**Storage trolley for art supplies**

**Who needs it**
Nurseries and primary schools. Supplies now sit in a fixed cupboard and are carried to the tables by the armful. Staff want a wheeled cabinet with bins that children can help themselves from.

**What it holds**
- Eight loose bins, one for each table; 90 litres or more in all
- A4 paper flat in every bin; 150 mm paint bottles upright in half of them, with covers on
- Dust covers on six bins, which stay on while a bin is carried
- Open storage on top that keeps three kinds of jars and brushes apart
- Load: 4 kg in each bin, 8 kg on top

**Use**
- A child pulls a bin half out with 30 N at most and lets go; it stays there. It also comes right out.
- No bin sits higher than 900 mm.
- An adult wheels the trolley, with hands 850 to 1,050 mm above the floor. Each hand-hold takes a 300 N outward pull, as when it is snatched over a door sill.
- It can be parked with the foot.
- It stays upright on an 8° slope with any two bins left half out.
- It is wiped daily with a damp cloth.

**Limits**
- Passes an 800 mm clear doorway, whichever way it is turned
- 550 mm deep at most, with the wheels in any position
- 45 kg empty at most, so that two people can lift it

**Business**
- 2,000 trolleys a year
- Works cost: 140 euros at most, without tooling

**Maker**
A school-furniture workshop that works board and moulds plastic. It has no faced board and no edge bander.

The designer's answer:

**Eight bins under 900 mm**

The brief's loads come to 40 kg. I add a quarter for overfilled bins and rough use, so I design for 5 kg in a bin, 10 kg on top and 375 N on a hand-hold.

Four of the bins need height for bottles and four don't, so I make two depths, 183 and 80 mm, on one plan of 308 x 420 mm over the rim. They hold about 18 and 8 litres. A deep bin needs 216 mm of height with its lid and room to move, a shallow one 108 mm. Eight in one column would need 4 x 216 + 4 x 108 = 1,296 mm, which puts the top bins far above 900 mm. Two columns need half of that, and a bay of 684 mm holds them with room above and below. From the top each column runs shallow, deep, deep, shallow.

The open storage goes above the bins. Below them it would be out of sight and would push the top bins up. 100 mm castors, an 18 mm base, the bay, an 18 mm well floor and a well 128 mm deep add up to 948 mm. The sides stand 2 mm higher and end at 950 mm, where an adult's hands want to be. The highest bin rim is at 767 mm. Two dividers make three compartments, 193, 232 and 193 mm wide.

**Holding a half-open bin**

Telescopic steel slides would hold a bin well, but eight pairs at perhaps 5 euros each take 40 of the 140 euros, and a bin can't simply be lifted off them. Grooves routed in the boards would cost almost nothing. The rim needs 9 mm of bearing and 2 mm of side play, so each groove would be 11 mm deep, and two of them back to back don't fit in an 18 mm partition. I therefore screw a moulded channel to the board on each side of each bin.

The bin hangs by its rim, whose skirt is 15 mm high. The channel is 21 mm high, which takes rim and lid border together (20 mm). Drawn out 210 mm, the bin has its centre about 31 mm ahead of the point where the ledges start to flare, and its tail bears on the upper ledges 166 mm behind that point. A full deep bin weighs about 58 N, so the tail pushes up with 58 x 31/166 = 11 N. With a friction of 0.3 the pull is (58 + 2 x 11) x 0.3 = 24 N. A bin without a lid has 6 mm of play in the channel, so its front sags about 9 mm when half out. I accept that to keep one channel for both cases.

The channel is symmetrical about its length. Turned over, it serves the other side, so one mould makes all 32,000 a year. It has six screw holes and uses three; the two faces of the partition use different sets, because 14 mm pilots from both faces would meet in 18 mm of board. I choose PC, which is stiffer than PP and creeps less under a standing load.

**Bins and lids**

At 8,000 a year of each depth, injection moulding in PP pays. The bin walls are 2.5 mm with 3° of draft, the rim is open downward, and the sprue sits in the middle of the floor. Each end has a finger recess under a raised lip. The lid is 1.5 mm PP with a snap tab at each end, moulded in one with it, which saves 24,000 loose clips a year and their fitting.

**A carcass without edge banding**

With no faced board and no bander, the edges must take a finish themselves. Raw particleboard edges are too open. Plywood would do, but it costs more, and the price is tight. MDF seals on faces and routed edges alike, so the carcass is 18 mm MDF and the back 3 mm MDF. The board comes to 0.036 m³, or about 27 kg at 750 kg/m³; bins, lids and hardware bring the trolley to about 37 kg. Boards of 25 mm would take it to about 47 kg, over the limit. Edges that a hand meets are rounded to 1.5 mm.

A CNC router cuts and bores the panels, and a jig takes the edge holes. Dowels, 8 x 30 mm, locate the panels. Confirmat screws, 7 x 50 mm, pull the sides to the well floor, the partition to the base and well floor, and the well floor up to the dividers. At the foot of the sides I use cam connectors, which can be turned from inside the bay with the castors already on. The back is glued in grooves 6 mm deep and keeps the carcass square.

The hand-holds are ABS pockets in notches in the top edges of the sides. Their cheeks reach 7.5 mm down over the board. If one cheek took all 375 N at its lower edge, the stress at its root would be 375 x 7.5/(188 x 2.36²/6) = 16 MPa, against about 40 MPa for ABS.

The castors are bought: 75 mm twin wheels, M10 stems, 50 kg each, the rear pair with brakes. Fully laden the trolley weighs 87 kg. If only three castors touch the floor, two on a diagonal can carry nearly all of it, about 44 kg each. The lowest bins clear the stem ends by 12 mm.

**Closing the box**

1. Fit dowels, cam bolts and castors to the base.
2. Screw runners and grips to the sides, and runners to the partition, while they lie flat.
3. Join the two well walls and the dividers with dowels.
4. Screw the well floor on the partition, then the well on the floor from below.
5. Bring on the sides, drive their screws and slide the back up from below.
6. Lower all this on to the base, screw the partition from below and turn the cams.
7. Stick the notice on the front of the well, clip on the lids and slide in the bins.

**Against the brief**

*Contents.* Eight bins hold about 104 litres: met. A4 lies flat on a floor of about 260 x 350 mm: met. Bottles have 173 mm under a lid, and the six lids fit any of the bins: met. There are three open compartments: met, though they are unequal. Six bins have lids; whether the lids stay on in a carried bin is to be tested. The tabs are stiff, at an estimated 21 N to clear the rim and 29 N at full swing, which is a lot for one finger, so their width has to be worked out again along with that test.

*Load.* Designed for 5 kg a bin and 10 kg on top; to be tested. The points to watch are the 5.5 mm of board beside each edge screw and the 11 mm of thread that holds each cam bolt.

*Bins.* They stay half out: met by the geometry. The 24 N pull rests on an assumed friction: to be tested. They come right out after 445 mm: met. There is no front stop, so a hand must carry the bin over the last third. A full bin can drop on a child's feet there: missed. Before release the runners need a stop that holds the bin until a hand frees it on purpose. Its form is still to be worked out, as it has to catch a bin that has 1 mm of play in the channel with a lid and 6 mm without, on a runner that serves both sides. The model has no such stop yet. The highest rim is at 767 mm: met.

*Hands and feet.* The finger pockets lie between 926 and 950 mm: met. The 300 N pull isn't shown in the grip yet: the 16 MPa leaves out the sharp corner at the cheek's root, which needs a radius and a new sum. The grip is then to be tested with its screws and with real hands, as only a 5 mm sill holds the fingers. If the wheels are stopped dead, a steady pull of that size tips the trolley: 300 x 0.93 = 279 Nm, against 77 x 9.81 x 0.28 = 212 Nm at the brief's load. A bare sill has to be taken gently. As people will snatch all the same, each trolley is to come with two loose rubber ramps, one for each side of the sill; they aren't in the model yet. They are as wide as the doorway, rise 1 in 8 at most and match the height of the sill, which the school gives with its order. On them the wheels keep rolling, and the pull tips the trolley only by its height above the centre of mass, which is 0.53 m up: 300 x (0.93 - 0.53) = 120 Nm, well under the 212 Nm. Empty, it has only 37 x 9.81 x 0.28 = 102 Nm against 120 Nm or more, and still tips: missed. The height of the hand-holds, the stance of the wheels and the mass must be worked out anew. Two brakes park the trolley; their hold is to be tested.

*Slope.* The worst case is two full top bins half out, the others empty and 10 kg in the well. The centre of mass is then 610 mm up and 41 mm forward, and the front wheels, turned inward, stand 159 mm forward: atan(118/610) = 11°. Met by calculation with the contents spread evenly; to be tested with them slid to the front. With all eight bins full and half out it falls to 5°, and nothing prevents that. It still stands on a level floor, and the brief asks for two bins, so a printed plate, 180 x 50 mm, on the front of the well tells staff to leave no more than two half out.

*Size and mass.* It is 696 mm wide over the grips and 780 mm with both braked castors turned outward: the doorway is met. Depth is 460 mm, and 526 mm with the castors at their worst: met. About 37 kg: met.

*Wiping.* No sealer is chosen yet for the bare MDF; once it is, faces and edges are to be tested.

*Cost.* Not costed: parts and labour have to be priced against the 140 euros. The moulded runners, the one-piece lids and the MDF serve it; the ramps and the notice add to it, and the stops will.

Some risks remain in production. Fed from one end, the runner's melt has to travel 396 mm in a 3 mm web, about as far as PC goes, and the deep bin and the lid may warp. The grip has sharp inside corners. A divider or the well floor can be fitted the wrong way round, and nothing locates the well on its floor until it is screwed. Before moulds and jigs are made, filling and warp have to be calculated, the corners rounded, the dowels set off centre so that these panels fit only one way, and the well dowelled to its floor.

design.py (build123d, millimetres) builds the pieces and their assembly, and ends with product, the parts list, where each made piece names the folder of its shop programs. Its other words: bodies: what moves as one, the first standing still; joins: how the copies of a body hold; joints: a tree, each at 0 in the pose drawn; after: joints that move first; holds_by: the pair that keeps a setting, or hand, or load; stops: copies that meet at the end of a range; rolls: how it runs on the floor; order: each copy with the way it comes from, and how far; show: about six seconds of the product at work; comes_out: pulls right out; along: threaded on before the wire is fixed; limbs: a latch, tab or flap that bends as part of its piece; carries: the load of its use; yearly: how many are made in a year; spec: the ratings, loads, sizes and flows of such a product.

FILE: design.py
"""Mobile art-supply trolley: a board cabinet on castors, with eight bins under an open well."""
from math import cos, radians, sin, sqrt, tan

from build123d import *


WIDTH, DEPTH, HEIGHT, BOARD = 690, 460, 950, 18
CASTOR_HEIGHT, BAY_HEIGHT, DIVIDER_X = 100, 684, 125
EDGE_R = 1.5  # on the edges that a hand meets
SETBACK = 2  # of the inner panels behind the edges of the sides
BACK, BACK_Y, BACK_PLAY, GROOVE_DEPTH = 3, 216, 0.5, 6  # the back, its front face and its groove
INNER = WIDTH - 2 * BOARD
DECK = CASTOR_HEIGHT + BOARD  # top of the base
CEILING = DECK + BAY_HEIGHT  # underside of the well floor
WELL_Z = CEILING + BOARD
SIDE_X = (WIDTH - BOARD) / 2
WELL_DEPTH, WALL_HEIGHT = DEPTH - 2 * SETBACK, HEIGHT - SETBACK - WELL_Z
WALL_Y, DIVIDER_LENGTH = (WELL_DEPTH - BOARD) / 2, WELL_DEPTH - 2 * BOARD
GROOVE, GROOVE_Y = BACK + BACK_PLAY, BACK_Y + (BACK + BACK_PLAY) / 2

# Joints of the carcass
SCREW_YS = (-160, 160)
SCREW_D, SCREW_LENGTH, SCREW_HEAD, SCREW_PILOT = 7, 50, 10, 5  # confirmat 7 x 50
DOWEL_D, DOWEL_LENGTH, DOWEL_IN_FACE = 8, 30, 11
DOWEL_YS, DOWEL_ZS = (-112, 112), (32, 96)  # across the depth, and up the well walls
CAM_YS, CAM_RISE = (-193, 193), 34
CAM_D, CAM_DEPTH, CAM_PASSAGE = 15, 14, 8  # standard bores of a 15 mm cam connector
BOLT_D, BOLT_DEPTH, BOLT_PILOT, BOLT_NECK, BOLT_HEAD = 6, 11, 5, 3.5, 6.5
FIX_D, FIX_PILOT, FIX_HOLE, RUNNER_SCREW, GRIP_SCREW = 3.5, 2.5, 3.8, 16, 30  # wood screws and their lengths
FACE_BORE, EDGE_BORE = DOWEL_IN_FACE + 1, DOWEL_LENGTH - DOWEL_IN_FACE + 2
DRILL_POINT = 0.3  # length of a 118 degree point, in diameters
PILOT_DEPTH, FIX_DEPTH = SCREW_LENGTH - BOARD + 3, RUNNER_SCREW - 2

# Bins; z = 0 is the top of the rim
BIN_WIDTH, BIN_R, SHALLOW, DEEP = 308, 38, 80, 183
BIN_LENGTH, BIN_WALL = 420, 2.5
BIN_DRAFT, FLOOR_R, ROOT_R, DRAFT = 3, 5, 0.6, 0.6
RIM_WIDTH, RIM_HEIGHT, RIM_R = 12, 15, 3
RECESS_WIDTH, RECESS_DEPTH, RECESS_R = 116, 10, 16
LIP_WIDTH, LIP_HEIGHT, LIP_SLOPE, LIP_R = 94, 8, 60, 4
RIB_XS, RIB, RIB_DROP = (98, 112), 1.6, 38  # a pair of nesting stops near each corner
BAY_X, BIN_Y = (INNER + BOARD) / 4, -2
LOW_RIM, PITCH = 227, 108
RIM_ZS = [LOW_RIM + n * PITCH for n in (0, 2, 4, 5)]
OPEN = {(-1, 3): 200, (1, 2): 165}
TRAVEL = 445  # until a bin is clear of the cabinet; there is no front stop, and a hand carries it over the last third

# Lid, about the origin of its bin
LID_INSET, LID_RISE, LID_SINK, PANEL_INSET, PANEL_STEP = 4, 5, 5, 34, 2.5
LID_WALL, LID_PLAY = 1.5, 0.3
CLIP_TIP, CLIP_DROP = 76, 20
BARB_WIDTH, BARB_CATCH, BARB_PLAY, CLIP_SWING = 24, 1, 0.4, 5
CLIP_Y = BIN_LENGTH / 2 + LID_PLAY + LID_WALL / 2
HOOD_TOP, HOOD_WIDTH = LIP_HEIGHT + LID_PLAY + LID_WALL, LIP_WIDTH + 6

# Runner; it lies on its web, x along the cabinet's depth
RUNNER_FRONT, FLARE, FLARE_LENGTH = -198, 3, 14
RUNNER_WEB, RUNNER_REACH, LEDGE, CHANNEL, STOP_WALL = 3, 14, 2.5, 21, 3.5
RUNNER_HOLES = {1: (-174, -14, 146), -1: (-142, 18, 178)}  # by the way it faces, so that no screws meet in the partition
RUNNER_ZS = [z - RIM_HEIGHT + CHANNEL / 2 for z in RIM_ZS]
BEARING = BIN_WIDTH / 2 - (BAY_X - BOARD / 2 - RUNNER_REACH)  # of a rim on its ledge
RUNNER_STOP = BIN_Y + BIN_LENGTH / 2 - BIN_R + sqrt(BIN_R**2 - (BIN_R - BEARING) ** 2)

# Grip; z = 0 is the top of the side, +x is outward
GRIP_LENGTH, GRIP_HEIGHT, GRIP_R, GRIP_EDGE = 224, 35, 18, 1
POCKET_LENGTH, POCKET_DEPTH, POCKET_R, SILL = 196, 24, 10, 19
GRIP_WALL, CHEEK, GRIP_PLAY, GRIP_HOLES = 3.5, 3, 0.4, (-64, 0, 64)
NOTCH_DEPTH, NOTCH_R = POCKET_DEPTH + GRIP_WALL, 10
GRIP_WIDTH = BOARD + 2 * CHEEK

# Castor; its origin is on the floor under the stem, and the wheels trail toward +y
CASTOR_X, CASTOR_Y, CASTOR_TURN = 308, 187, -15
WHEEL_D, WHEEL_WIDTH, WHEEL_GAP, HUB_D, TRAIL = 75, 20, 18, 40, 28
STEM_D, STEM_LENGTH, COLLAR_D, COLLAR, PIN_D, PIN_LENGTH, AXLE_D = 10, 35, 28, 6, 11, 28, 8  # M10 x 35 stem
COLLAR_AF = 24  # spanner flats that hold the stem while its nut is tightened
PEDAL_AT, PEDAL_SWING = (0, TRAIL + 12, 83), 20  # brake of the rear castors
WASHER_D, WASHER, NUT_AF, NUT, NUT_RING = 34, 3, 16, 8.4, 3  # ISO 7094 washer and ISO 10511 lock nut, M10
NOTICE_WIDTH, NOTICE_HEIGHT, NOTICE, NOTICE_R = 180, 50, 1, 4  # thinner than the setback, so the sides shield it

BOTH = (-1, 1)
UP, DOWN = (0, 0, 1), (0, 0, -1)
ON_BASE, HANGING = (Align.CENTER, Align.CENTER, Align.MIN), (Align.CENTER, Align.CENTER, Align.MAX)


def slope(degrees):
    return tan(radians(degrees))


def downward(z):
    return Plane((0, 0, z), x_dir=(1, 0, 0), z_dir=DOWN)


def facing(point, way):
    return Plane(point, z_dir=way).location


def bore(points, outward, d, depth):
    """Blind holes in the face that looks outward."""
    with Locations([facing(p, outward) for p in points]):
        Hole(d / 2, depth)


def drill(points, outward, d, depth):
    """Blind holes in an edge, which end in the drill's point."""
    bore(points, outward, d, depth)
    with Locations([facing(p, outward) * Pos(0, 0, -depth) for p in points]):
        Cone(0, d / 2, DRILL_POINT * d, align=HANGING, mode=Mode.SUBTRACT)


def countersink(points, outward, d, head, depth):
    with Locations([facing(p, outward) for p in points]):
        CounterSinkHole(d / 2, head / 2, depth, counter_sink_angle=90)


def groove(plane, length):
    """The groove for the back, along x of the plane."""
    with BuildSketch(plane) as slot:
        SlotCenterToCenter(length, GROOVE)
    extrude(slot.sketch, amount=-GROOVE_DEPTH, mode=Mode.SUBTRACT)


def runner_points(x, way, z0=0):
    return [(x, y, z - z0) for z in RUNNER_ZS for y in RUNNER_HOLES[way]]


# Panels stand as in the cabinet, with the origin in the middle of their lowest face


def make_base():
    with BuildPart() as base:
        Box(WIDTH, DEPTH, BOARD, align=ON_BASE)
        fillet(base.edges(), EDGE_R)
        groove(Plane((0, GROOVE_Y, BOARD)), INNER + 2 * GROOVE_DEPTH)
        bore([(x, y, BOARD) for x in (-SIDE_X, 0, SIDE_X) for y in DOWEL_YS], UP, DOWEL_D, FACE_BORE)
        bore([(s * SIDE_X, y, BOARD) for s in BOTH for y in CAM_YS], UP, BOLT_PILOT, BOLT_DEPTH + 1)
        bore([(s * CASTOR_X, e * CASTOR_Y, BOARD) for s in BOTH for e in BOTH], UP, STEM_D + 0.5, BOARD)
        countersink([(0, y, 0) for y in SCREW_YS], DOWN, SCREW_D + 0.2, SCREW_HEAD, BOARD)
    return base.part


def make_side(hand):
    """hand is -1 for the left side and 1 for the right."""
    height, face, inward = HEIGHT - DECK, -hand * BOARD / 2, (-hand, 0, 0)
    floor = BAY_HEIGHT + BOARD / 2
    with BuildPart() as side:
        Box(BOARD, DEPTH, height, align=ON_BASE)
        fillet(side.edges().filter_by_position(Axis.Z, 1, height), EDGE_R)
        with BuildSketch(Plane.YZ), Locations((0, height)):
            RectangleRounded(GRIP_LENGTH + 2 * GRIP_PLAY, 2 * NOTCH_DEPTH, NOTCH_R)
        extrude(amount=BOARD, both=True, mode=Mode.SUBTRACT)
        groove(Plane((face, GROOVE_Y, (BAY_HEIGHT + GROOVE_DEPTH) / 2), x_dir=UP, z_dir=inward), BAY_HEIGHT + GROOVE_DEPTH)
        bore(runner_points(face, -hand, DECK), inward, FIX_PILOT, FIX_DEPTH)
        bore([(face, y, floor) for y in DOWEL_YS], inward, DOWEL_D, FACE_BORE)
        bore([(face, e * WALL_Y, WELL_Z - DECK + z) for e in BOTH for z in DOWEL_ZS], inward, DOWEL_D, FACE_BORE)
        bore([(face, y, CAM_RISE) for y in CAM_YS], inward, CAM_D, CAM_DEPTH)
        bore([(0, y, 0) for y in CAM_YS], DOWN, CAM_PASSAGE, CAM_RISE)
        drill([(0, y, 0) for y in DOWEL_YS], DOWN, DOWEL_D, EDGE_BORE)
        drill([(0, y, height - NOTCH_DEPTH) for y in GRIP_HOLES], UP, FIX_PILOT, GRIP_SCREW - 2)
        countersink([(-face, y, floor) for y in SCREW_YS], (hand, 0, 0), SCREW_D + 0.2, SCREW_HEAD, BOARD)
    return side.part


def make_left_side():
    return make_side(-1)


def make_right_side():
    return make_side(1)


def make_partition():
    with BuildPart() as partition:
        with Locations((0, -WELL_DEPTH / 2, 0)):
            Box(BOARD, WELL_DEPTH / 2 + BACK_Y - BACK_PLAY, BAY_HEIGHT, align=(Align.CENTER, Align.MIN, Align.MIN))
        fillet(partition.edges().filter_by(Axis.Z).group_by(Axis.Y)[0], EDGE_R)
        for way in BOTH:
            bore(runner_points(way * BOARD / 2, way, DECK), (way, 0, 0), FIX_PILOT, FIX_DEPTH)
        for z, outward in ((0, DOWN), (BAY_HEIGHT, UP)):
            drill([(0, y, z) for y in DOWEL_YS], outward, DOWEL_D, EDGE_BORE)
            drill([(0, y, z) for y in SCREW_YS], outward, SCREW_PILOT, PILOT_DEPTH)
    return partition.part


def make_well_floor():
    with BuildPart() as floor:
        Box(INNER, WELL_DEPTH, BOARD, align=ON_BASE)
        fillet(floor.edges().filter_by(Axis.X), EDGE_R)
        groove(Plane((0, GROOVE_Y, 0), x_dir=(1, 0, 0), z_dir=DOWN), INNER + 2 * GROOVE_DEPTH)
        bore([(0, y, 0) for y in DOWEL_YS], DOWN, DOWEL_D, FACE_BORE)
        countersink([(0, y, BOARD) for y in SCREW_YS], UP, SCREW_D + 0.2, SCREW_HEAD, BOARD)
        for s in BOTH:
            countersink([(s * DIVIDER_X, y, 0) for y in SCREW_YS], DOWN, SCREW_D + 0.2, SCREW_HEAD, BOARD)  # it hangs from the dividers
            drill([(s * INNER / 2, y, BOARD / 2) for y in DOWEL_YS], (s, 0, 0), DOWEL_D, EDGE_BORE)
            drill([(s * INNER / 2, y, BOARD / 2) for y in SCREW_YS], (s, 0, 0), SCREW_PILOT, PILOT_DEPTH)
    return floor.part


def make_well_wall():
    with BuildPart() as wall:
        Box(INNER, BOARD, WALL_HEIGHT, align=ON_BASE)
        fillet(wall.edges().filter_by(Axis.X).group_by(Axis.Z)[-1], EDGE_R)
        for s in BOTH:
            bore([(s * DIVIDER_X, BOARD / 2, z) for z in DOWEL_ZS], (0, 1, 0), DOWEL_D, FACE_BORE)
            drill([(s * INNER / 2, 0, z) for z in DOWEL_ZS], (s, 0, 0), DOWEL_D, EDGE_BORE)
    return wall.part


def make_divider():
    with BuildPart() as divider:
        Box(BOARD, DIVIDER_LENGTH, WALL_HEIGHT, align=ON_BASE)
        fillet(divider.edges().filter_by(Axis.Y).group_by(Axis.Z)[-1], EDGE_R)
        for e in BOTH:
            drill([(0, e * DIVIDER_LENGTH / 2, z) for z in DOWEL_ZS], (0, e, 0), DOWEL_D, EDGE_BORE)
        drill([(0, y, 0) for y in SCREW_YS], DOWN, SCREW_PILOT, PILOT_DEPTH)
    return divider.part


def make_back():
    with BuildPart() as back:
        Box(INNER + 2 * (GROOVE_DEPTH - BACK_PLAY), BACK, BAY_HEIGHT + 2 * (GROOVE_DEPTH - BACK_PLAY), align=ON_BASE)
    return back.part


# Mouldings


def block(width, length, radius, bottom, top, taper):
    """A drafted block with round corners, which narrows from bottom to top, either way up."""
    with BuildPart() as solid:
        with BuildSketch(Plane.XY.offset(bottom) if top > bottom else downward(bottom)):
            RectangleRounded(width, length, radius) if radius else Rectangle(width, length)
        extrude(amount=abs(top - bottom), taper=taper)
    return solid.part


def tub(inset, bottom, radius):
    """The tapered body of a bin, with a finger recess in each end, inset from its outer face."""
    length, top = BIN_LENGTH - 2 * RIM_WIDTH, HOOD_TOP + 1
    with BuildPart() as body:
        with BuildSketch(downward(top)) as plan:
            RectangleRounded(BIN_WIDTH - 2 * RIM_WIDTH, length, BIN_R - RIM_WIDTH)
            with PolarLocations(length / 2, 2, start_angle=90):
                Trapezoid(RECESS_WIDTH, RECESS_DEPTH, 45, rotation=90, align=(Align.CENTER, Align.MIN), mode=Mode.SUBTRACT)
            for x, r in ((RECESS_WIDTH / 2, RECESS_R), (RECESS_WIDTH / 2 - RECESS_DEPTH, RECESS_R / 2)):
                fillet([v for v in plan.vertices() if abs(abs(v.X) - x) < 0.1], r)
            offset(amount=top * slope(BIN_DRAFT) - inset)
        extrude(amount=top - bottom, taper=BIN_DRAFT)
        fillet(body.edges().group_by(Axis.Z)[0], radius)
    return body.part


def rim(inset):
    """The solid outline of a bin's rim, which rises to a lip in the middle of each end."""
    with BuildPart() as solid:
        with BuildSketch(Plane.XZ) as view, Locations((0, -inset)):
            Rectangle(2 * BIN_WIDTH, 2 * RIM_HEIGHT, align=(Align.CENTER, Align.MAX))
            Trapezoid(LIP_WIDTH - inset + 2 * LIP_HEIGHT / slope(LIP_SLOPE), LIP_HEIGHT, LIP_SLOPE, align=(Align.CENTER, Align.MIN))
            fillet(view.vertices().filter_by_position(Axis.X, -LIP_WIDTH, LIP_WIDTH), LIP_R)
        extrude(amount=BIN_LENGTH, both=True)
        add(block(BIN_WIDTH - 2 * inset, BIN_LENGTH - 2 * inset, BIN_R - inset, -RIM_HEIGHT, RIM_HEIGHT, 1.5), mode=Mode.INTERSECT)
        top = solid.faces().filter_by(lambda f: f.normal_at().Z > 0.2).edges()
        fillet([e for e in top if abs(e.center().X) > LIP_WIDTH or abs(e.center().Y) > BIN_LENGTH / 4], RIM_R - inset)
    return solid.part


def make_bin(height):
    body = tub(0, -height, FLOOR_R)
    ribs = [(s * x, e * (BIN_LENGTH / 2 - RIM_WIDTH * 0.75)) for x in RIB_XS for s in BOTH for e in BOTH]
    with BuildPart() as hollow:  # under the rim
        add(rim(BIN_WALL))
        add(body, mode=Mode.SUBTRACT)
        fillet(hollow.edges(Select.NEW).filter_by_position(Axis.Z, 1 - RIM_HEIGHT, RIM_HEIGHT), ROOT_R)
    with BuildPart() as tray:
        add(body)
        split(bisect_by=downward(-RIM_HEIGHT))
        add(rim(0) - hollow.part)
        with BuildSketch(downward(-BIN_WALL / 2)), Locations(ribs):
            Rectangle(RIB, 1.5 * RIM_WIDTH - BIN_WALL)
        extrude(amount=RIB_DROP, taper=DRAFT)
        add(tub(BIN_WALL, BIN_WALL - height, FLOOR_R - BIN_WALL), mode=Mode.SUBTRACT)
        fillet(tray.edges(Select.NEW), BIN_WALL + ROOT_R)
    return tray.part


def make_shallow_bin():
    return make_bin(SHALLOW)


def make_deep_bin():
    return make_bin(DEEP)


def border(inset):
    """The solid outline of the lid's border, with a hood over each lip of the bin."""
    edge, top, reach = LID_INSET + inset, HOOD_TOP - inset, LID_PLAY + LID_WALL - inset
    with BuildPart() as hood:
        with BuildSketch(Plane.XZ) as view:
            Trapezoid(HOOD_WIDTH - inset + 2 * top / slope(LIP_SLOPE), top, LIP_SLOPE, align=(Align.CENTER, Align.MIN))
            fillet(view.vertices().group_by(Axis.Y)[-1], LIP_R + LID_WALL - inset)
        extrude(amount=BIN_LENGTH, both=True)
        with BuildSketch(Plane.YZ) as view:
            Trapezoid(BIN_LENGTH + 2 * reach, top, 90 - DRAFT, align=(Align.CENTER, Align.MIN))
            fillet(view.vertices().group_by(Axis.Y)[-1], RIM_R + 1 - inset)
        extrude(amount=BIN_WIDTH, both=True, mode=Mode.INTERSECT)
    with BuildPart() as solid:
        add(block(BIN_WIDTH - 2 * edge, BIN_LENGTH - 2 * edge, BIN_R - edge, 0, LID_RISE - inset, 2))
        fillet(solid.edges().group_by(Axis.Z)[-1], LID_WALL + 0.7 - inset)
        add(hood.part)
    return solid.part


def barb_windows():  # room for the steel that forms the top of each barb
    with BuildPart() as windows:
        with BuildSketch(Plane.XY.offset(HOOD_TOP + 1)), GridLocations(0, BIN_LENGTH - 2, 1, 2):
            Rectangle(BARB_WIDTH + 1, 3.8)
        extrude(amount=-(HOOD_TOP + 1 + RIM_HEIGHT + BARB_PLAY), taper=DRAFT)
    return windows.part


def clip():  # moulded in one with the lid
    """The tab that hangs from a hood; its barb snaps under the bin's skirt."""
    inner, barb_z = BIN_LENGTH / 2 + LID_PLAY, -RIM_HEIGHT - BARB_PLAY
    lean = CLIP_DROP * slope(DRAFT)
    with BuildPart() as tab:
        with BuildSketch(Plane.YZ):
            Polygon((inner, 0), (inner + lean, -CLIP_DROP), (inner + LID_WALL - lean, -CLIP_DROP), (inner + LID_WALL, 0), align=None)
        extrude(amount=HOOD_WIDTH, both=True)
        with BuildSketch(Plane.XZ) as view:
            root = HOOD_WIDTH / 2 + HOOD_TOP / slope(LIP_SLOPE)
            Polygon((-root, 0), (-CLIP_TIP / 2, -CLIP_DROP), (CLIP_TIP / 2, -CLIP_DROP), (root, 0), align=None)
            fillet(view.vertices().group_by(Axis.Y)[0], 2 * LIP_R)
        extrude(amount=BIN_LENGTH, both=True, mode=Mode.INTERSECT)
        with BuildSketch(Plane.YZ):
            Polygon((BIN_LENGTH / 2 - BARB_CATCH, barb_z), (inner + lean, -CLIP_DROP), (inner + LID_WALL / 2, barb_z), align=None)
        extrude(amount=BARB_WIDTH / 2, both=True)
    return tab.part


def make_lid():
    plug = tub(BIN_WALL + LID_PLAY, -LID_SINK, LID_WALL + 1)
    with BuildPart() as lid:
        add(plug)
        split(bisect_by=downward(0))
        add(border(0) - (border(LID_WALL) - plug))
        add(tub(BIN_WALL + LID_PLAY + LID_WALL, LID_WALL - LID_SINK, 1), mode=Mode.SUBTRACT)
        for wall, mode in ((0, Mode.ADD), (LID_WALL, Mode.SUBTRACT)):  # sunk panel
            inset, top = PANEL_INSET + wall / 2, wall - LID_SINK
            add(block(BIN_WIDTH - 2 * inset, BIN_LENGTH - 2 * inset, BIN_R / 2 - wall / 2, top, top - PANEL_STEP, 45), mode=mode)
        tab = clip()
        add([tab, tab.rotate(Axis.Z, 180)])
        add(barb_windows(), mode=Mode.SUBTRACT)
    return lid.part


def make_runner():
    """A channel with a flared mouth and a closed end; turned over, it serves the other side."""
    lean = (RUNNER_REACH - RUNNER_WEB) * slope(DRAFT)
    with BuildPart() as runner:
        for plane, half, over, rear, amount, mode in (
            (Plane.XY, CHANNEL / 2 + LEDGE, 0, RUNNER_STOP + STOP_WALL, RUNNER_REACH, Mode.ADD),
            (downward(RUNNER_REACH), CHANNEL / 2 + lean, 1, RUNNER_STOP, RUNNER_REACH - RUNNER_WEB, Mode.SUBTRACT),
        ):
            edge = [(rear, half), (RUNNER_FRONT + FLARE_LENGTH, half), (RUNNER_FRONT - over, half + FLARE * (1 + over / FLARE_LENGTH))]
            with BuildSketch(plane) as outline:
                Polygon(*edge, *[(x, -y) for x, y in reversed(edge)], align=None)
                fillet(outline.vertices().group_by(Axis.X)[1], 2 * FLARE_LENGTH)
            extrude(amount=amount, taper=DRAFT, mode=mode)
        fillet(runner.faces().filter_by(Plane.XY).sort_by(Axis.Z)[1].edges().sort_by(Axis.X)[1:], 1.5 * ROOT_R)
        countersink([(x, 0, RUNNER_WEB) for way in BOTH for x in RUNNER_HOLES[way]], UP, FIX_HOLE, 2 * FIX_D, RUNNER_WEB)
    return runner.part


def trough(width, length, depth, radius):
    """A drafted block under z = 0, with round lower ends."""
    with BuildPart() as solid:
        add(block(width, length, 0, 0, -depth, DRAFT))
        fillet(solid.edges().group_by(Axis.Z)[0].filter_by(Axis.X), radius)
    return solid.part

def make_grip():
    """A finger pocket, open upward and outward, between two cheeks that straddle the board."""
    pocket = GRIP_WIDTH - 2 * GRIP_WALL
    saddle = block(BOARD + GRIP_PLAY / 2 + 2 * (GRIP_HEIGHT - GRIP_WALL) * slope(DRAFT), 2 * GRIP_LENGTH, 0, -GRIP_HEIGHT, -GRIP_WALL, DRAFT)
    with BuildPart() as grip:
        add(trough(GRIP_WIDTH, GRIP_LENGTH, GRIP_HEIGHT, GRIP_R))
        add(trough(pocket, POCKET_LENGTH, POCKET_DEPTH, POCKET_R), mode=Mode.SUBTRACT)
        with Locations((pocket / 2, 0, 0)):
            add(trough(pocket, POCKET_LENGTH, SILL, POCKET_R), mode=Mode.SUBTRACT)
        sill = [e for e in grip.faces().sort_by(Axis.X)[-1].edges() if abs(e.center().Y) <= POCKET_LENGTH / 2 and e.center().Z > -POCKET_DEPTH]
        fillet([*sill, *grip.edges().group_by(Axis.Z)[-1]], GRIP_EDGE)
        add(saddle - trough(2 * GRIP_WIDTH, POCKET_LENGTH + 2 * GRIP_WALL, NOTCH_DEPTH, POCKET_R + GRIP_WALL), mode=Mode.SUBTRACT)
        countersink([(0, y, -POCKET_DEPTH) for y in GRIP_HOLES], UP, FIX_HOLE, 2 * FIX_D, GRIP_WALL)
    return grip.part


# Bought parts


def turned(*outline):
    """A round part from its (radius, z) outline."""
    with BuildPart() as solid:
        with BuildSketch(Plane.XZ):
            Polygon((0, outline[0][1]), *outline, (0, outline[-1][1]), align=None)
        revolve(axis=Axis.Z)
    return solid.part

def make_confirmat():
    r, head = SCREW_D / 2, SCREW_HEAD / 2
    with BuildPart() as screw:
        add(turned((head, 0), (r, r - head), (r, 3 - SCREW_LENGTH), (SCREW_PILOT / 2 - 0.2, -SCREW_LENGTH)))
        with BuildSketch():
            RegularPolygon(2, 6, major_radius=False)
        extrude(amount=-3, mode=Mode.SUBTRACT)
    return screw.part


def make_wood_screw(length):
    return turned((FIX_D, 0), (FIX_D / 2, -FIX_D / 2), (FIX_D / 2, 1.2 * FIX_D - length), (0.15, -length))


def make_dowel():
    r, low, high = DOWEL_D / 2 - 0.03, -DOWEL_IN_FACE, DOWEL_LENGTH - DOWEL_IN_FACE
    return turned((r - 1, low), (r, low + 1), (r, high - 1), (r - 1, high))


def make_cam_bolt():
    shank, neck, head = CAM_PASSAGE / 2 - 0.25, CAM_RISE - CAM_D / 2 - 1, CAM_RISE - 2.8
    return turned((BOLT_D / 2, -BOLT_DEPTH), (BOLT_D / 2, 0), (shank, 0), (shank, neck), (BOLT_NECK / 2, neck), (BOLT_NECK / 2, head), (BOLT_HEAD / 2, head), (BOLT_HEAD / 2, CAM_RISE))


def make_cam():
    """It goes in over the bolt's neck and turns under its head; -y is toward the bolt."""
    slot = BOLT_NECK + 0.2
    with BuildPart() as cam:
        Cylinder(CAM_D / 2 - 0.05, CAM_DEPTH, align=HANGING)
        with Locations((0, 0, (BOLT_HEAD - BOARD) / 2 + 0.2)):
            Cylinder(4.3, CAM_DEPTH, align=HANGING, mode=Mode.SUBTRACT)
        with Locations((-slot / 2, slot / 2, (slot - BOARD) / 2)):
            Box(CAM_D, CAM_D, slot, align=(Align.MIN, Align.MAX, Align.MAX), mode=Mode.SUBTRACT)
            Box(CAM_D, slot, CAM_DEPTH, align=(Align.MIN, Align.MAX, Align.MAX), mode=Mode.SUBTRACT)
        with PolarLocations(0, 2, angular_range=180):
            Box(7, 1.2, 5, mode=Mode.SUBTRACT)
    return cam.part


def make_castor_stem():
    seat = CASTOR_HEIGHT - COLLAR
    with BuildPart() as stem:
        add(turned((PIN_D / 2, seat - PIN_LENGTH), (PIN_D / 2, seat), (STEM_D / 2, seat), (STEM_D / 2, CASTOR_HEIGHT + STEM_LENGTH)))
        with BuildSketch(Plane.XY.offset(seat)):
            RegularPolygon(COLLAR_AF / 2, 6, major_radius=False)
        extrude(amount=COLLAR)
    return stem.part


def make_castor_body():
    seat, axle = CASTOR_HEIGHT - COLLAR, (TRAIL, WHEEL_D / 2)
    with BuildPart() as body:
        with BuildSketch(Plane.YZ) as view:
            with Locations(axle):
                Circle(WHEEL_D / 2 - 3)
            Polygon((-COLLAR_D / 2 + 2, seat), (-COLLAR_D / 2 + 2, WHEEL_D / 2), (0, WHEEL_D / 4), (TRAIL + 18, WHEEL_D / 2), (TRAIL + 18, seat - 6), (COLLAR_D / 2, seat), align=None)
            with Locations(axle):
                Circle(AXLE_D / 2 + 0.05, mode=Mode.SUBTRACT)
            with Locations(PEDAL_AT[1:]):
                Circle(2.05, mode=Mode.SUBTRACT)
        extrude(amount=WHEEL_GAP / 2 - 0.5, both=True)
        with Locations((0, 0, seat)):
            Cylinder(COLLAR_D / 2, seat - WHEEL_D, align=HANGING)
            Hole(PIN_D / 2 + 0.05, PIN_LENGTH + 1)
    return body.part


def make_castor_wheels():
    """Both wheels with their axle and hub caps."""
    inner, outer = WHEEL_GAP / 2, WHEEL_GAP / 2 + WHEEL_WIDTH
    with BuildPart() as wheels:
        with BuildSketch() as half:
            Polygon((0, 0), (outer + 1, 0), (outer + 1, HUB_D / 2 - 2), (outer - 3, HUB_D / 2), (outer, HUB_D / 2 + 3), (outer, WHEEL_D / 2), (inner, WHEEL_D / 2), (inner, AXLE_D / 2), (0, AXLE_D / 2), align=None)
            fillet(half.vertices().group_by(Axis.Y)[-1], 5)
            mirror(about=Plane.YZ)
        revolve(axis=Axis.X)
    return wheels.part


def make_castor_pedal():
    """About its pivot; trodden down, its shoe meets both treads."""
    with BuildPart() as pedal:
        with BuildSketch(Plane.YZ):
            with Locations((18, 0)):
                SlotOverall(44, 6)
            with Locations((20, -4.2)):
                SlotCenterToCenter(8.4, 8, rotation=90)
        extrude(amount=(WHEEL_GAP + WHEEL_WIDTH) / 2, both=True)
        Box(WHEEL_GAP, 24, 8, mode=Mode.SUBTRACT)
        Cylinder(2, WHEEL_GAP + 2, rotation=(0, 90, 0))
    return pedal.part


def make_washer():
    with BuildPart() as washer:
        Cylinder(WASHER_D / 2, WASHER, align=ON_BASE)
        Hole(STEM_D / 2 + 0.5)
    return washer.part


def make_nut():
    with BuildPart() as nut:
        with BuildSketch():
            RegularPolygon(NUT_AF / 2, 6, major_radius=False)
        extrude(amount=NUT)
        add(turned((NUT_AF / 2, 0), (NUT_AF / 2 + 1.3, 1), (NUT_AF / 2 + 1.3, NUT - 1), (NUT_AF / 2, NUT)), mode=Mode.INTERSECT)
        add(turned((NUT_AF / 2 - 0.5, NUT), (NUT_AF / 2 - 0.5, NUT + NUT_RING - 1), (NUT_AF / 2 - 1.6, NUT + NUT_RING)))
        Hole(STEM_D / 2)
    return nut.part


def make_notice():
    """A printed plate; its back is at y = 0."""
    with BuildPart() as notice:
        Box(NOTICE_WIDTH, NOTICE, NOTICE_HEIGHT, align=(Align.CENTER, Align.MAX, Align.CENTER))
        fillet(notice.edges().filter_by(Axis.Y), NOTICE_R)
    return notice.part


# Where the copies stand

SIDES = {-1: "Left side-1", 1: "Right side-1"}
WALLS = {-1: "Well wall-1", 1: "Well wall-2"}
DIVIDERS = {-1: "Divider-1", 1: "Divider-2"}
BINS = {
    (-1, 0): "Taupe shallow bin-1", (-1, 1): "Taupe deep bin-1", (-1, 2): "Teal deep bin-1", (-1, 3): "Olive shallow bin-1",
    (1, 0): "Taupe shallow bin-2", (1, 1): "Taupe deep bin-2", (1, 2): "Taupe deep bin-3", (1, 3): "Olive shallow bin-2",
}
LIDS = {slot: f"Lid-{n}" for n, slot in enumerate([slot for slot in BINS if slot not in OPEN], 1)}
RUNNER_FACES = [(-INNER / 2, 1), (-BOARD / 2, -1), (BOARD / 2, 1), (INNER / 2, -1)]  # x, and the way it looks
CORNERS = [(s, e) for e in (1, -1) for s in BOTH]  # the rear ones first
CASTORS = [Pos(s * CASTOR_X, e * CASTOR_Y, 0) * Rot(0, 0, CASTOR_TURN + 90 + 90 * e) for s, e in CORNERS]
AXLE = Pos(0, TRAIL, WHEEL_D / 2)
CAMS = [Plane((s * INNER / 2, y, DECK + CAM_RISE), x_dir=(0, -s, 0), z_dir=(-s, 0, 0)) for s in BOTH for y in CAM_YS]
DOWELS = [  # place, way, the panel with the face and the panel with the edge
    *[((x, y, DECK), UP, "Base-1", panel) for x, panel in ((-SIDE_X, SIDES[-1]), (0, "Partition-1"), (SIDE_X, SIDES[1])) for y in DOWEL_YS],
    *[((0, y, CEILING), DOWN, "Well floor-1", "Partition-1") for y in DOWEL_YS],
    *[((s * INNER / 2, y, CEILING + BOARD / 2), (-s, 0, 0), SIDES[s], "Well floor-1") for s in BOTH for y in DOWEL_YS],
    *[((s * INNER / 2, e * WALL_Y, WELL_Z + z), (-s, 0, 0), SIDES[s], WALLS[e]) for s, e in CORNERS for z in DOWEL_ZS],
    *[((s * DIVIDER_X, e * DIVIDER_LENGTH / 2, WELL_Z + z), (0, -e, 0), WALLS[e], DIVIDERS[s]) for s, e in CORNERS for z in DOWEL_ZS],
]
CONFIRMATS = [  # x and z of each pair of heads, and the way they look
    ((0, CASTOR_HEIGHT), DOWN), ((0, WELL_Z), UP),  # into the partition
    *[((s * WIDTH / 2, CEILING + BOARD / 2), (s, 0, 0)) for s in BOTH],
    *[((s * DIVIDER_X, CEILING), DOWN) for s in BOTH],  # into the dividers
]


def bin_at(column, row):
    return Pos(column * BAY_X, BIN_Y - OPEN.get((column, row), 0), RIM_ZS[row])


if __name__ == "__main__":
    wall, divider, grip, runner = make_well_wall(), make_divider(), make_grip(), make_runner()
    shallow, deep, lid = make_shallow_bin(), make_deep_bin(), make_lid()
    confirmat, dowel, cam, bolt = make_confirmat(), make_dowel(), make_cam(), make_cam_bolt()
    runner_screw, grip_screw = make_wood_screw(RUNNER_SCREW), make_wood_screw(GRIP_SCREW)
    stem, body, wheels, pedal = make_castor_stem(), make_castor_body(), make_castor_wheels(), make_castor_pedal()
    washer, nut = make_washer(), make_nut()
    assembly = Compound(children=[
        Pos(0, 0, CASTOR_HEIGHT) * make_base(),  # Base-1
        Pos(-SIDE_X, 0, DECK) * make_left_side(),  # Left side-1
        Pos(SIDE_X, 0, DECK) * make_right_side(),  # Right side-1
        Pos(0, 0, DECK) * make_partition(),  # Partition-1
        Pos(0, 0, CEILING) * make_well_floor(),  # Well floor-1
        *[Pos(0, e * WALL_Y, WELL_Z) * Rot(0, 0, 90 + 90 * e) * wall for e in BOTH],  # Well wall
        *[Pos(s * DIVIDER_X, 0, WELL_Z) * divider for s in BOTH],  # Divider
        Pos(0, BACK_Y + BACK / 2, DECK - GROOVE_DEPTH) * make_back(),  # Back-1
        *[Pos(s * SIDE_X, 0, HEIGHT) * Rot(0, 0, 90 - 90 * s) * grip for s in BOTH],  # Grip
        *[Plane((x, 0, z), x_dir=(0, 1, 0), z_dir=(way, 0, 0)).location * runner for x, way in RUNNER_FACES for z in RUNNER_ZS],  # Runner
        *[bin_at(s, 0) * shallow for s in BOTH],  # Taupe shallow bin
        *[bin_at(*slot) * deep for slot in ((-1, 1), (1, 1), (1, 2))],  # Taupe deep bin
        bin_at(-1, 2) * deep,  # Teal deep bin-1
        *[bin_at(s, 3) * shallow for s in BOTH],  # Olive shallow bin
        *[bin_at(*slot) * lid for slot in LIDS],  # Lid
        *[facing(p, (way, 0, 0)) * runner_screw for x, way in RUNNER_FACES for p in runner_points(x + way * RUNNER_WEB, way)],  # Runner screw
        *[Pos(s * SIDE_X, y, HEIGHT - POCKET_DEPTH) * grip_screw for s in BOTH for y in GRIP_HOLES],  # Grip screw
        *[facing((x, y, z), way) * confirmat for (x, z), way in CONFIRMATS for y in SCREW_YS],  # Confirmat
        *[facing(p, way) * dowel for p, way, *_ in DOWELS],  # Dowel
        *[Pos(s * SIDE_X, y, DECK) * bolt for s in BOTH for y in CAM_YS],  # Cam bolt
        *[place.location * cam for place in CAMS],  # Cam
        *[place * stem for place in CASTORS],  # Castor stem
        *[place * body for place in CASTORS],  # Castor body
        *[place * AXLE * wheels for place in CASTORS],  # Castor wheels
        *[place * Pos(PEDAL_AT) * pedal for place in CASTORS[:2]],  # Castor pedal
        *[place * Pos(0, 0, DECK) * washer for place in CASTORS],  # Washer
        *[place * Pos(0, 0, DECK + WASHER) * nut for place in CASTORS],  # Nut
        Pos(0, -WELL_DEPTH / 2, WELL_Z + WALL_HEIGHT / 2) * make_notice(),  # Notice-1
    ])


def copies(name, first, count):
    return [f"{name}-{n}" for n in range(first, first + count)]


def put(names, way, travel, **more):
    return {"put": names, "from": way, "travel": travel, **more}


def dowels(panel):
    return [f"Dowel-{n}" for n, (_, _, face, _) in enumerate(DOWELS, 1) if face == panel]


def fit_runners(n):
    way = (RUNNER_FACES[n][1], 0, 0)
    return [put(copies("Runner", 4 * n + 1, 4), way, 20), put(copies("Runner screw", 12 * n + 1, 12), way, 30)]


def side_group(s, n):
    return {"group": f"side {n}", "steps": [
        {"put": [SIDES[s]]}, *fit_runners(3 * (n - 1)), put(dowels(SIDES[s]), (-s, 0, 0), 20),
        put([f"Grip-{n}"], UP, 40), put(copies("Grip screw", 3 * n - 2, 3), UP, 60),
    ]}


def thread(d, pitch, start, end):
    return [{"male": True, "d": d, "pitch": pitch, "from": [0, 0, start], "to": [0, 0, end]}]


def label(slot):
    return f"{'left' if slot[0] < 0 else 'right'} {slot[1] + 1}"


def lid_free(slot):
    """A lid lifts once its bin is out and in the hand, an open bin above it is home, and its clips are bent clear."""
    above = {f"slide {label(other)}": -out for other, out in OPEN.items() if other == (slot[0], slot[1] + 1)}
    return {**above, f"slide {label(slot)}": TRAVEL, **{f"{end} clip {label(slot)}": CLIP_SWING for end in ("front", "rear")}}


CASTOR = "twin-wheel swivel castor 75 mm, 50 kg, stem M10 x 35, the rear ones with brake"
ROLL = (-sin(radians(CASTOR_TURN)), cos(radians(CASTOR_TURN)), 0)
ACROSS = (ROLL[1], -ROLL[0], 0)

product = {
    "name": "Mobile art-supply trolley with eight bins",
    "yearly": 2000,
    "pieces": {
        "Base": {"folder": "base", "material": "MDF", "finish": "beech"},
        "Left side": {"folder": "left_side", "material": "MDF", "finish": "maple"},
        "Right side": {"folder": "right_side", "material": "MDF", "finish": "maple"},
        "Partition": {"folder": "partition", "material": "MDF", "finish": "beech"},
        "Well floor": {"folder": "well_floor", "material": "MDF", "finish": "beech"},
        "Well wall": {"folder": "well_wall", "material": "MDF", "finish": "maple"},
        "Divider": {"folder": "divider", "material": "MDF", "finish": "beech"},
        "Back": {"folder": "back", "material": "MDF", "finish": "maple"},
        "Grip": {"folder": "grip", "material": "ABS", "finish": "#957f70 plastic"},
        "Runner": {"folder": "runner", "material": "PC", "finish": "clear"},
        "Taupe shallow bin": {"folder": "shallow_bin", "material": "PP", "finish": "#b09e9a plastic"},
        "Olive shallow bin": {"folder": "shallow_bin", "material": "PP", "finish": "#aca06a plastic"},
        "Taupe deep bin": {"folder": "deep_bin", "material": "PP", "finish": "#b09e9a plastic"},
        "Teal deep bin": {"folder": "deep_bin", "material": "PP", "finish": "#436068 plastic"},
        "Lid": {"folder": "lid", "material": "PP", "finish": "#7d8084 clear"},
        "Runner screw": {"bought": f"WOOD {FIX_D}x{RUNNER_SCREW}"},
        "Grip screw": {"bought": f"WOOD {FIX_D}x{GRIP_SCREW}"},
        "Confirmat": {"bought": "confirmat screw 7 x 50", "material": "steel", "finish": "blackened steel", "threads": thread(SCREW_D, -3, -BOARD, -SCREW_LENGTH)},
        "Dowel": {"bought": "fluted beech dowel 8 x 30", "material": "beech", "finish": "beech"},
        "Cam bolt": {"bought": "cam connector bolt for a 5 mm hole, drilling distance 34", "material": "steel", "finish": "zinc steel", "threads": thread(BOLT_D, -2, 0, -BOLT_DEPTH)},
        "Cam": {"bought": "cam connector housing 15 for 18 mm board", "material": "zinc", "finish": "zinc steel"},
        "Castor stem": {"bought": CASTOR, "material": "steel", "finish": "zinc steel", "threads": thread(STEM_D, 1.5, CASTOR_HEIGHT, CASTOR_HEIGHT + STEM_LENGTH)},
        "Castor body": {"bought": CASTOR, "material": "PA6", "finish": "#c4c4c4 plastic"},
        "Castor wheels": {"bought": CASTOR, "material": "PA6", "finish": "#6b6660 plastic", "grams": 130},
        "Castor pedal": {"bought": CASTOR, "material": "PA6", "finish": "#6b6660 plastic"},
        "Washer": {"bought": "large washer 11 x 34 x 3 (ISO 7094)", "material": "steel", "finish": "zinc steel"},
        "Nut": {"bought": f"ISO10511 M{STEM_D}"},
        "Notice": {"bought": "self-adhesive printed plate 180 x 50 x 1, 'Leave no more than two bins half out'", "material": "ABS", "finish": "#e0c34c plastic"},
    },
    "bodies": {
        "cabinet": ["Base-1"],
        **{f"bin {label(slot)}": [name] for slot, name in BINS.items()},
        **{f"lid {label(slot)}": [name] for slot, name in LIDS.items()},
        **{f"castor {n}": [f"Castor body-{n}"] for n in (1, 2, 3, 4)},
        **{f"wheels {n}": [f"Castor wheels-{n}"] for n in (1, 2, 3, 4)},
        **{f"pedal {n}": [f"Castor pedal-{n}"] for n in (1, 2)},
    },
    "joins": [
        *[[f"Dowel-{n}", panel, "glue"] for n, (_, _, *panels) in enumerate(DOWELS, 1) for panel in panels],
        *[["Back-1", panel, "glue"] for panel in ("Base-1", "Well floor-1", *SIDES.values())],
        ["Notice-1", WALLS[-1], "glue"],
    ],
    "joints": [
        *[{"name": f"slide {label(slot)}", "type": "slide", "on": "cabinet", "moves": f"bin {label(slot)}", "at": bin_at(*slot).position, "axis": (0, -1, 0),
           "range": [-OPEN.get(slot, 0), TRAVEL - OPEN.get(slot, 0)], "comes_out": True} for slot in BINS],
        *[{"name": f"lift {label(slot)}", "type": "slide", "on": f"bin {label(slot)}", "moves": f"lid {label(slot)}", "at": bin_at(*slot).position, "axis": UP,
           "range": [0, CLIP_DROP + LIP_HEIGHT], "comes_out": True, "holds_by": [name, BINS[slot]], "after": lid_free(slot)} for slot, name in LIDS.items()],
        *[{"name": f"swivel {n}", "type": "hinge", "on": "cabinet", "moves": f"castor {n}", "at": (place * Pos(0, 0, CASTOR_HEIGHT - COLLAR)).position, "axis": UP} for n, place in enumerate(CASTORS, 1)],
        *[{"name": f"wheel {n}", "type": "hinge", "on": f"castor {n}", "moves": f"wheels {n}", "at": (place * AXLE).position, "axis": ACROSS} for n, place in enumerate(CASTORS, 1)],
        *[{"name": f"brake {n}", "type": "hinge", "on": f"castor {n}", "moves": f"pedal {n}", "at": (place * Pos(PEDAL_AT)).position, "axis": place.x_axis.direction,
           "range": [-PEDAL_SWING, 0], "holds_by": [f"Castor pedal-{n}", f"Castor body-{n}"]} for n, place in enumerate(CASTORS[:2], 1)],
    ],
    "limbs": [
        {"name": f"{end} clip {label(slot)}", "of": name, "at": (bin_at(*slot) * Pos(0, e * CLIP_Y, 0)).position, "axis": (e, 0, 0), "range": [0, CLIP_SWING],
         "box": [(-HOOD_WIDTH, e * CLIP_Y - 4, -CLIP_DROP - 1), (HOOD_WIDTH, e * CLIP_Y + 4, 0)]}
        for slot, name in LIDS.items() for e, end in ((-1, "front"), (1, "rear"))
    ],
    "stops": [
        *[{"joint": f"slide {label(slot)}", "at": -OPEN.get(slot, 0), "between": [name, f"Runner-{5 + 4 * slot[0] + slot[1]}"]} for slot, name in BINS.items()],
        *[{"joint": f"brake {n}", "at": -PEDAL_SWING, "between": [f"Castor pedal-{n}", f"Castor wheels-{n}"]} for n in (1, 2)],
    ],
    "rolls": {"along": ROLL, "wheels": [[f"wheel {n}", f"Castor wheels-{n}"] for n in (1, 2, 3, 4)]},
    "order": [
        {"put": ["Base-1"]},
        put(dowels("Base-1"), UP, 20),
        put(copies("Cam bolt", 1, 4), UP, 20),
        *[put([f"Castor {part}-{n}" for part in ("stem", "body", "wheels", "pedal")[:4 if n < 3 else 3]], DOWN, 40) for n in (1, 2, 3, 4)],
        put(copies("Washer", 1, 4), UP, 20),
        put(copies("Nut", 1, 4), UP, 20),
        side_group(-1, 1),
        side_group(1, 2),
        {"group": "well", "steps": [
            {"put": [WALLS[-1]]}, put(dowels(WALLS[-1]), (0, 1, 0), 20), put(copies("Divider", 1, 2), (0, 1, 0), 30),
            put(dowels(WALLS[1]), (0, 1, 0), 30), put([WALLS[1]], (0, 1, 0), 20),
        ]},
        {"group": "carcass", "steps": [
            {"put": ["Partition-1"]}, *fit_runners(1), *fit_runners(2),
            put(dowels("Well floor-1"), UP, 30), put(["Well floor-1"], UP, 20), put(copies("Confirmat", 3, 2), UP, 60),
            put(["@well"], UP, 40), put(copies("Confirmat", 9, 4), DOWN, 60),
            put(["@side 1"], (-1, 0, 0), 40), put(copies("Confirmat", 5, 2), (-1, 0, 0), 60),
            put(["@side 2"], (1, 0, 0), 40), put(copies("Confirmat", 7, 2), (1, 0, 0), 60),
            put(["Back-1"], DOWN, BAY_HEIGHT + 20),
        ]},
        put(["@carcass"], UP, 60),
        put(copies("Confirmat", 1, 2), DOWN, 60),
        *[put([f"Cam-{n}"], place.z_dir, 20, turn={"at": place.origin, "axis": place.z_dir, "angle": -90}) for n, place in enumerate(CAMS, 1)],
        put(["Notice-1"], (0, -1, 0), 20),
        *[{"group": label(slot), "steps": [{"put": [BINS[slot]]}, put([name], UP, 30)]} for slot, name in LIDS.items()],
        *[put([f"@{label(slot)}" if slot in LIDS else name], (0, -1, 0), TRAVEL) for slot, name in BINS.items()],
    ],
    "show": [
        {"move": {"slide left 4": -OPEN[-1, 3], "slide right 3": -OPEN[1, 2], "swivel 1": 180, "swivel 2": 180}, "seconds": 1.2},
        {"move": {"roll": -300}, "seconds": 1.5},
        {"move": {"brake 1": -PEDAL_SWING, "brake 2": -PEDAL_SWING}, "seconds": 0.5},
        {"move": {"slide left 2": 240, "slide right 4": 230}, "seconds": 1.4},
        {"move": {"slide left 2": 0, "slide right 4": 0, "slide left 4": 0, "slide right 3": 0}, "seconds": 1.4},
    ],
    # 10 kg in the well and 5 kg a bin. With two bins half out it stands on 11 degrees or more, with all eight on 5
    "carries": [{"on": ["Well floor-1"], "newtons": 100}, {"on": list(BINS.values()), "newtons": 50 * len(BINS)}],
    "spec": {
        "size": [WIDTH + 2 * CHEEK, None, HEIGHT],  # over the grips
        "loads": [{"on": "Grip-2", "newtons": 375, "way": (1, 0, 0)}],
    },
}
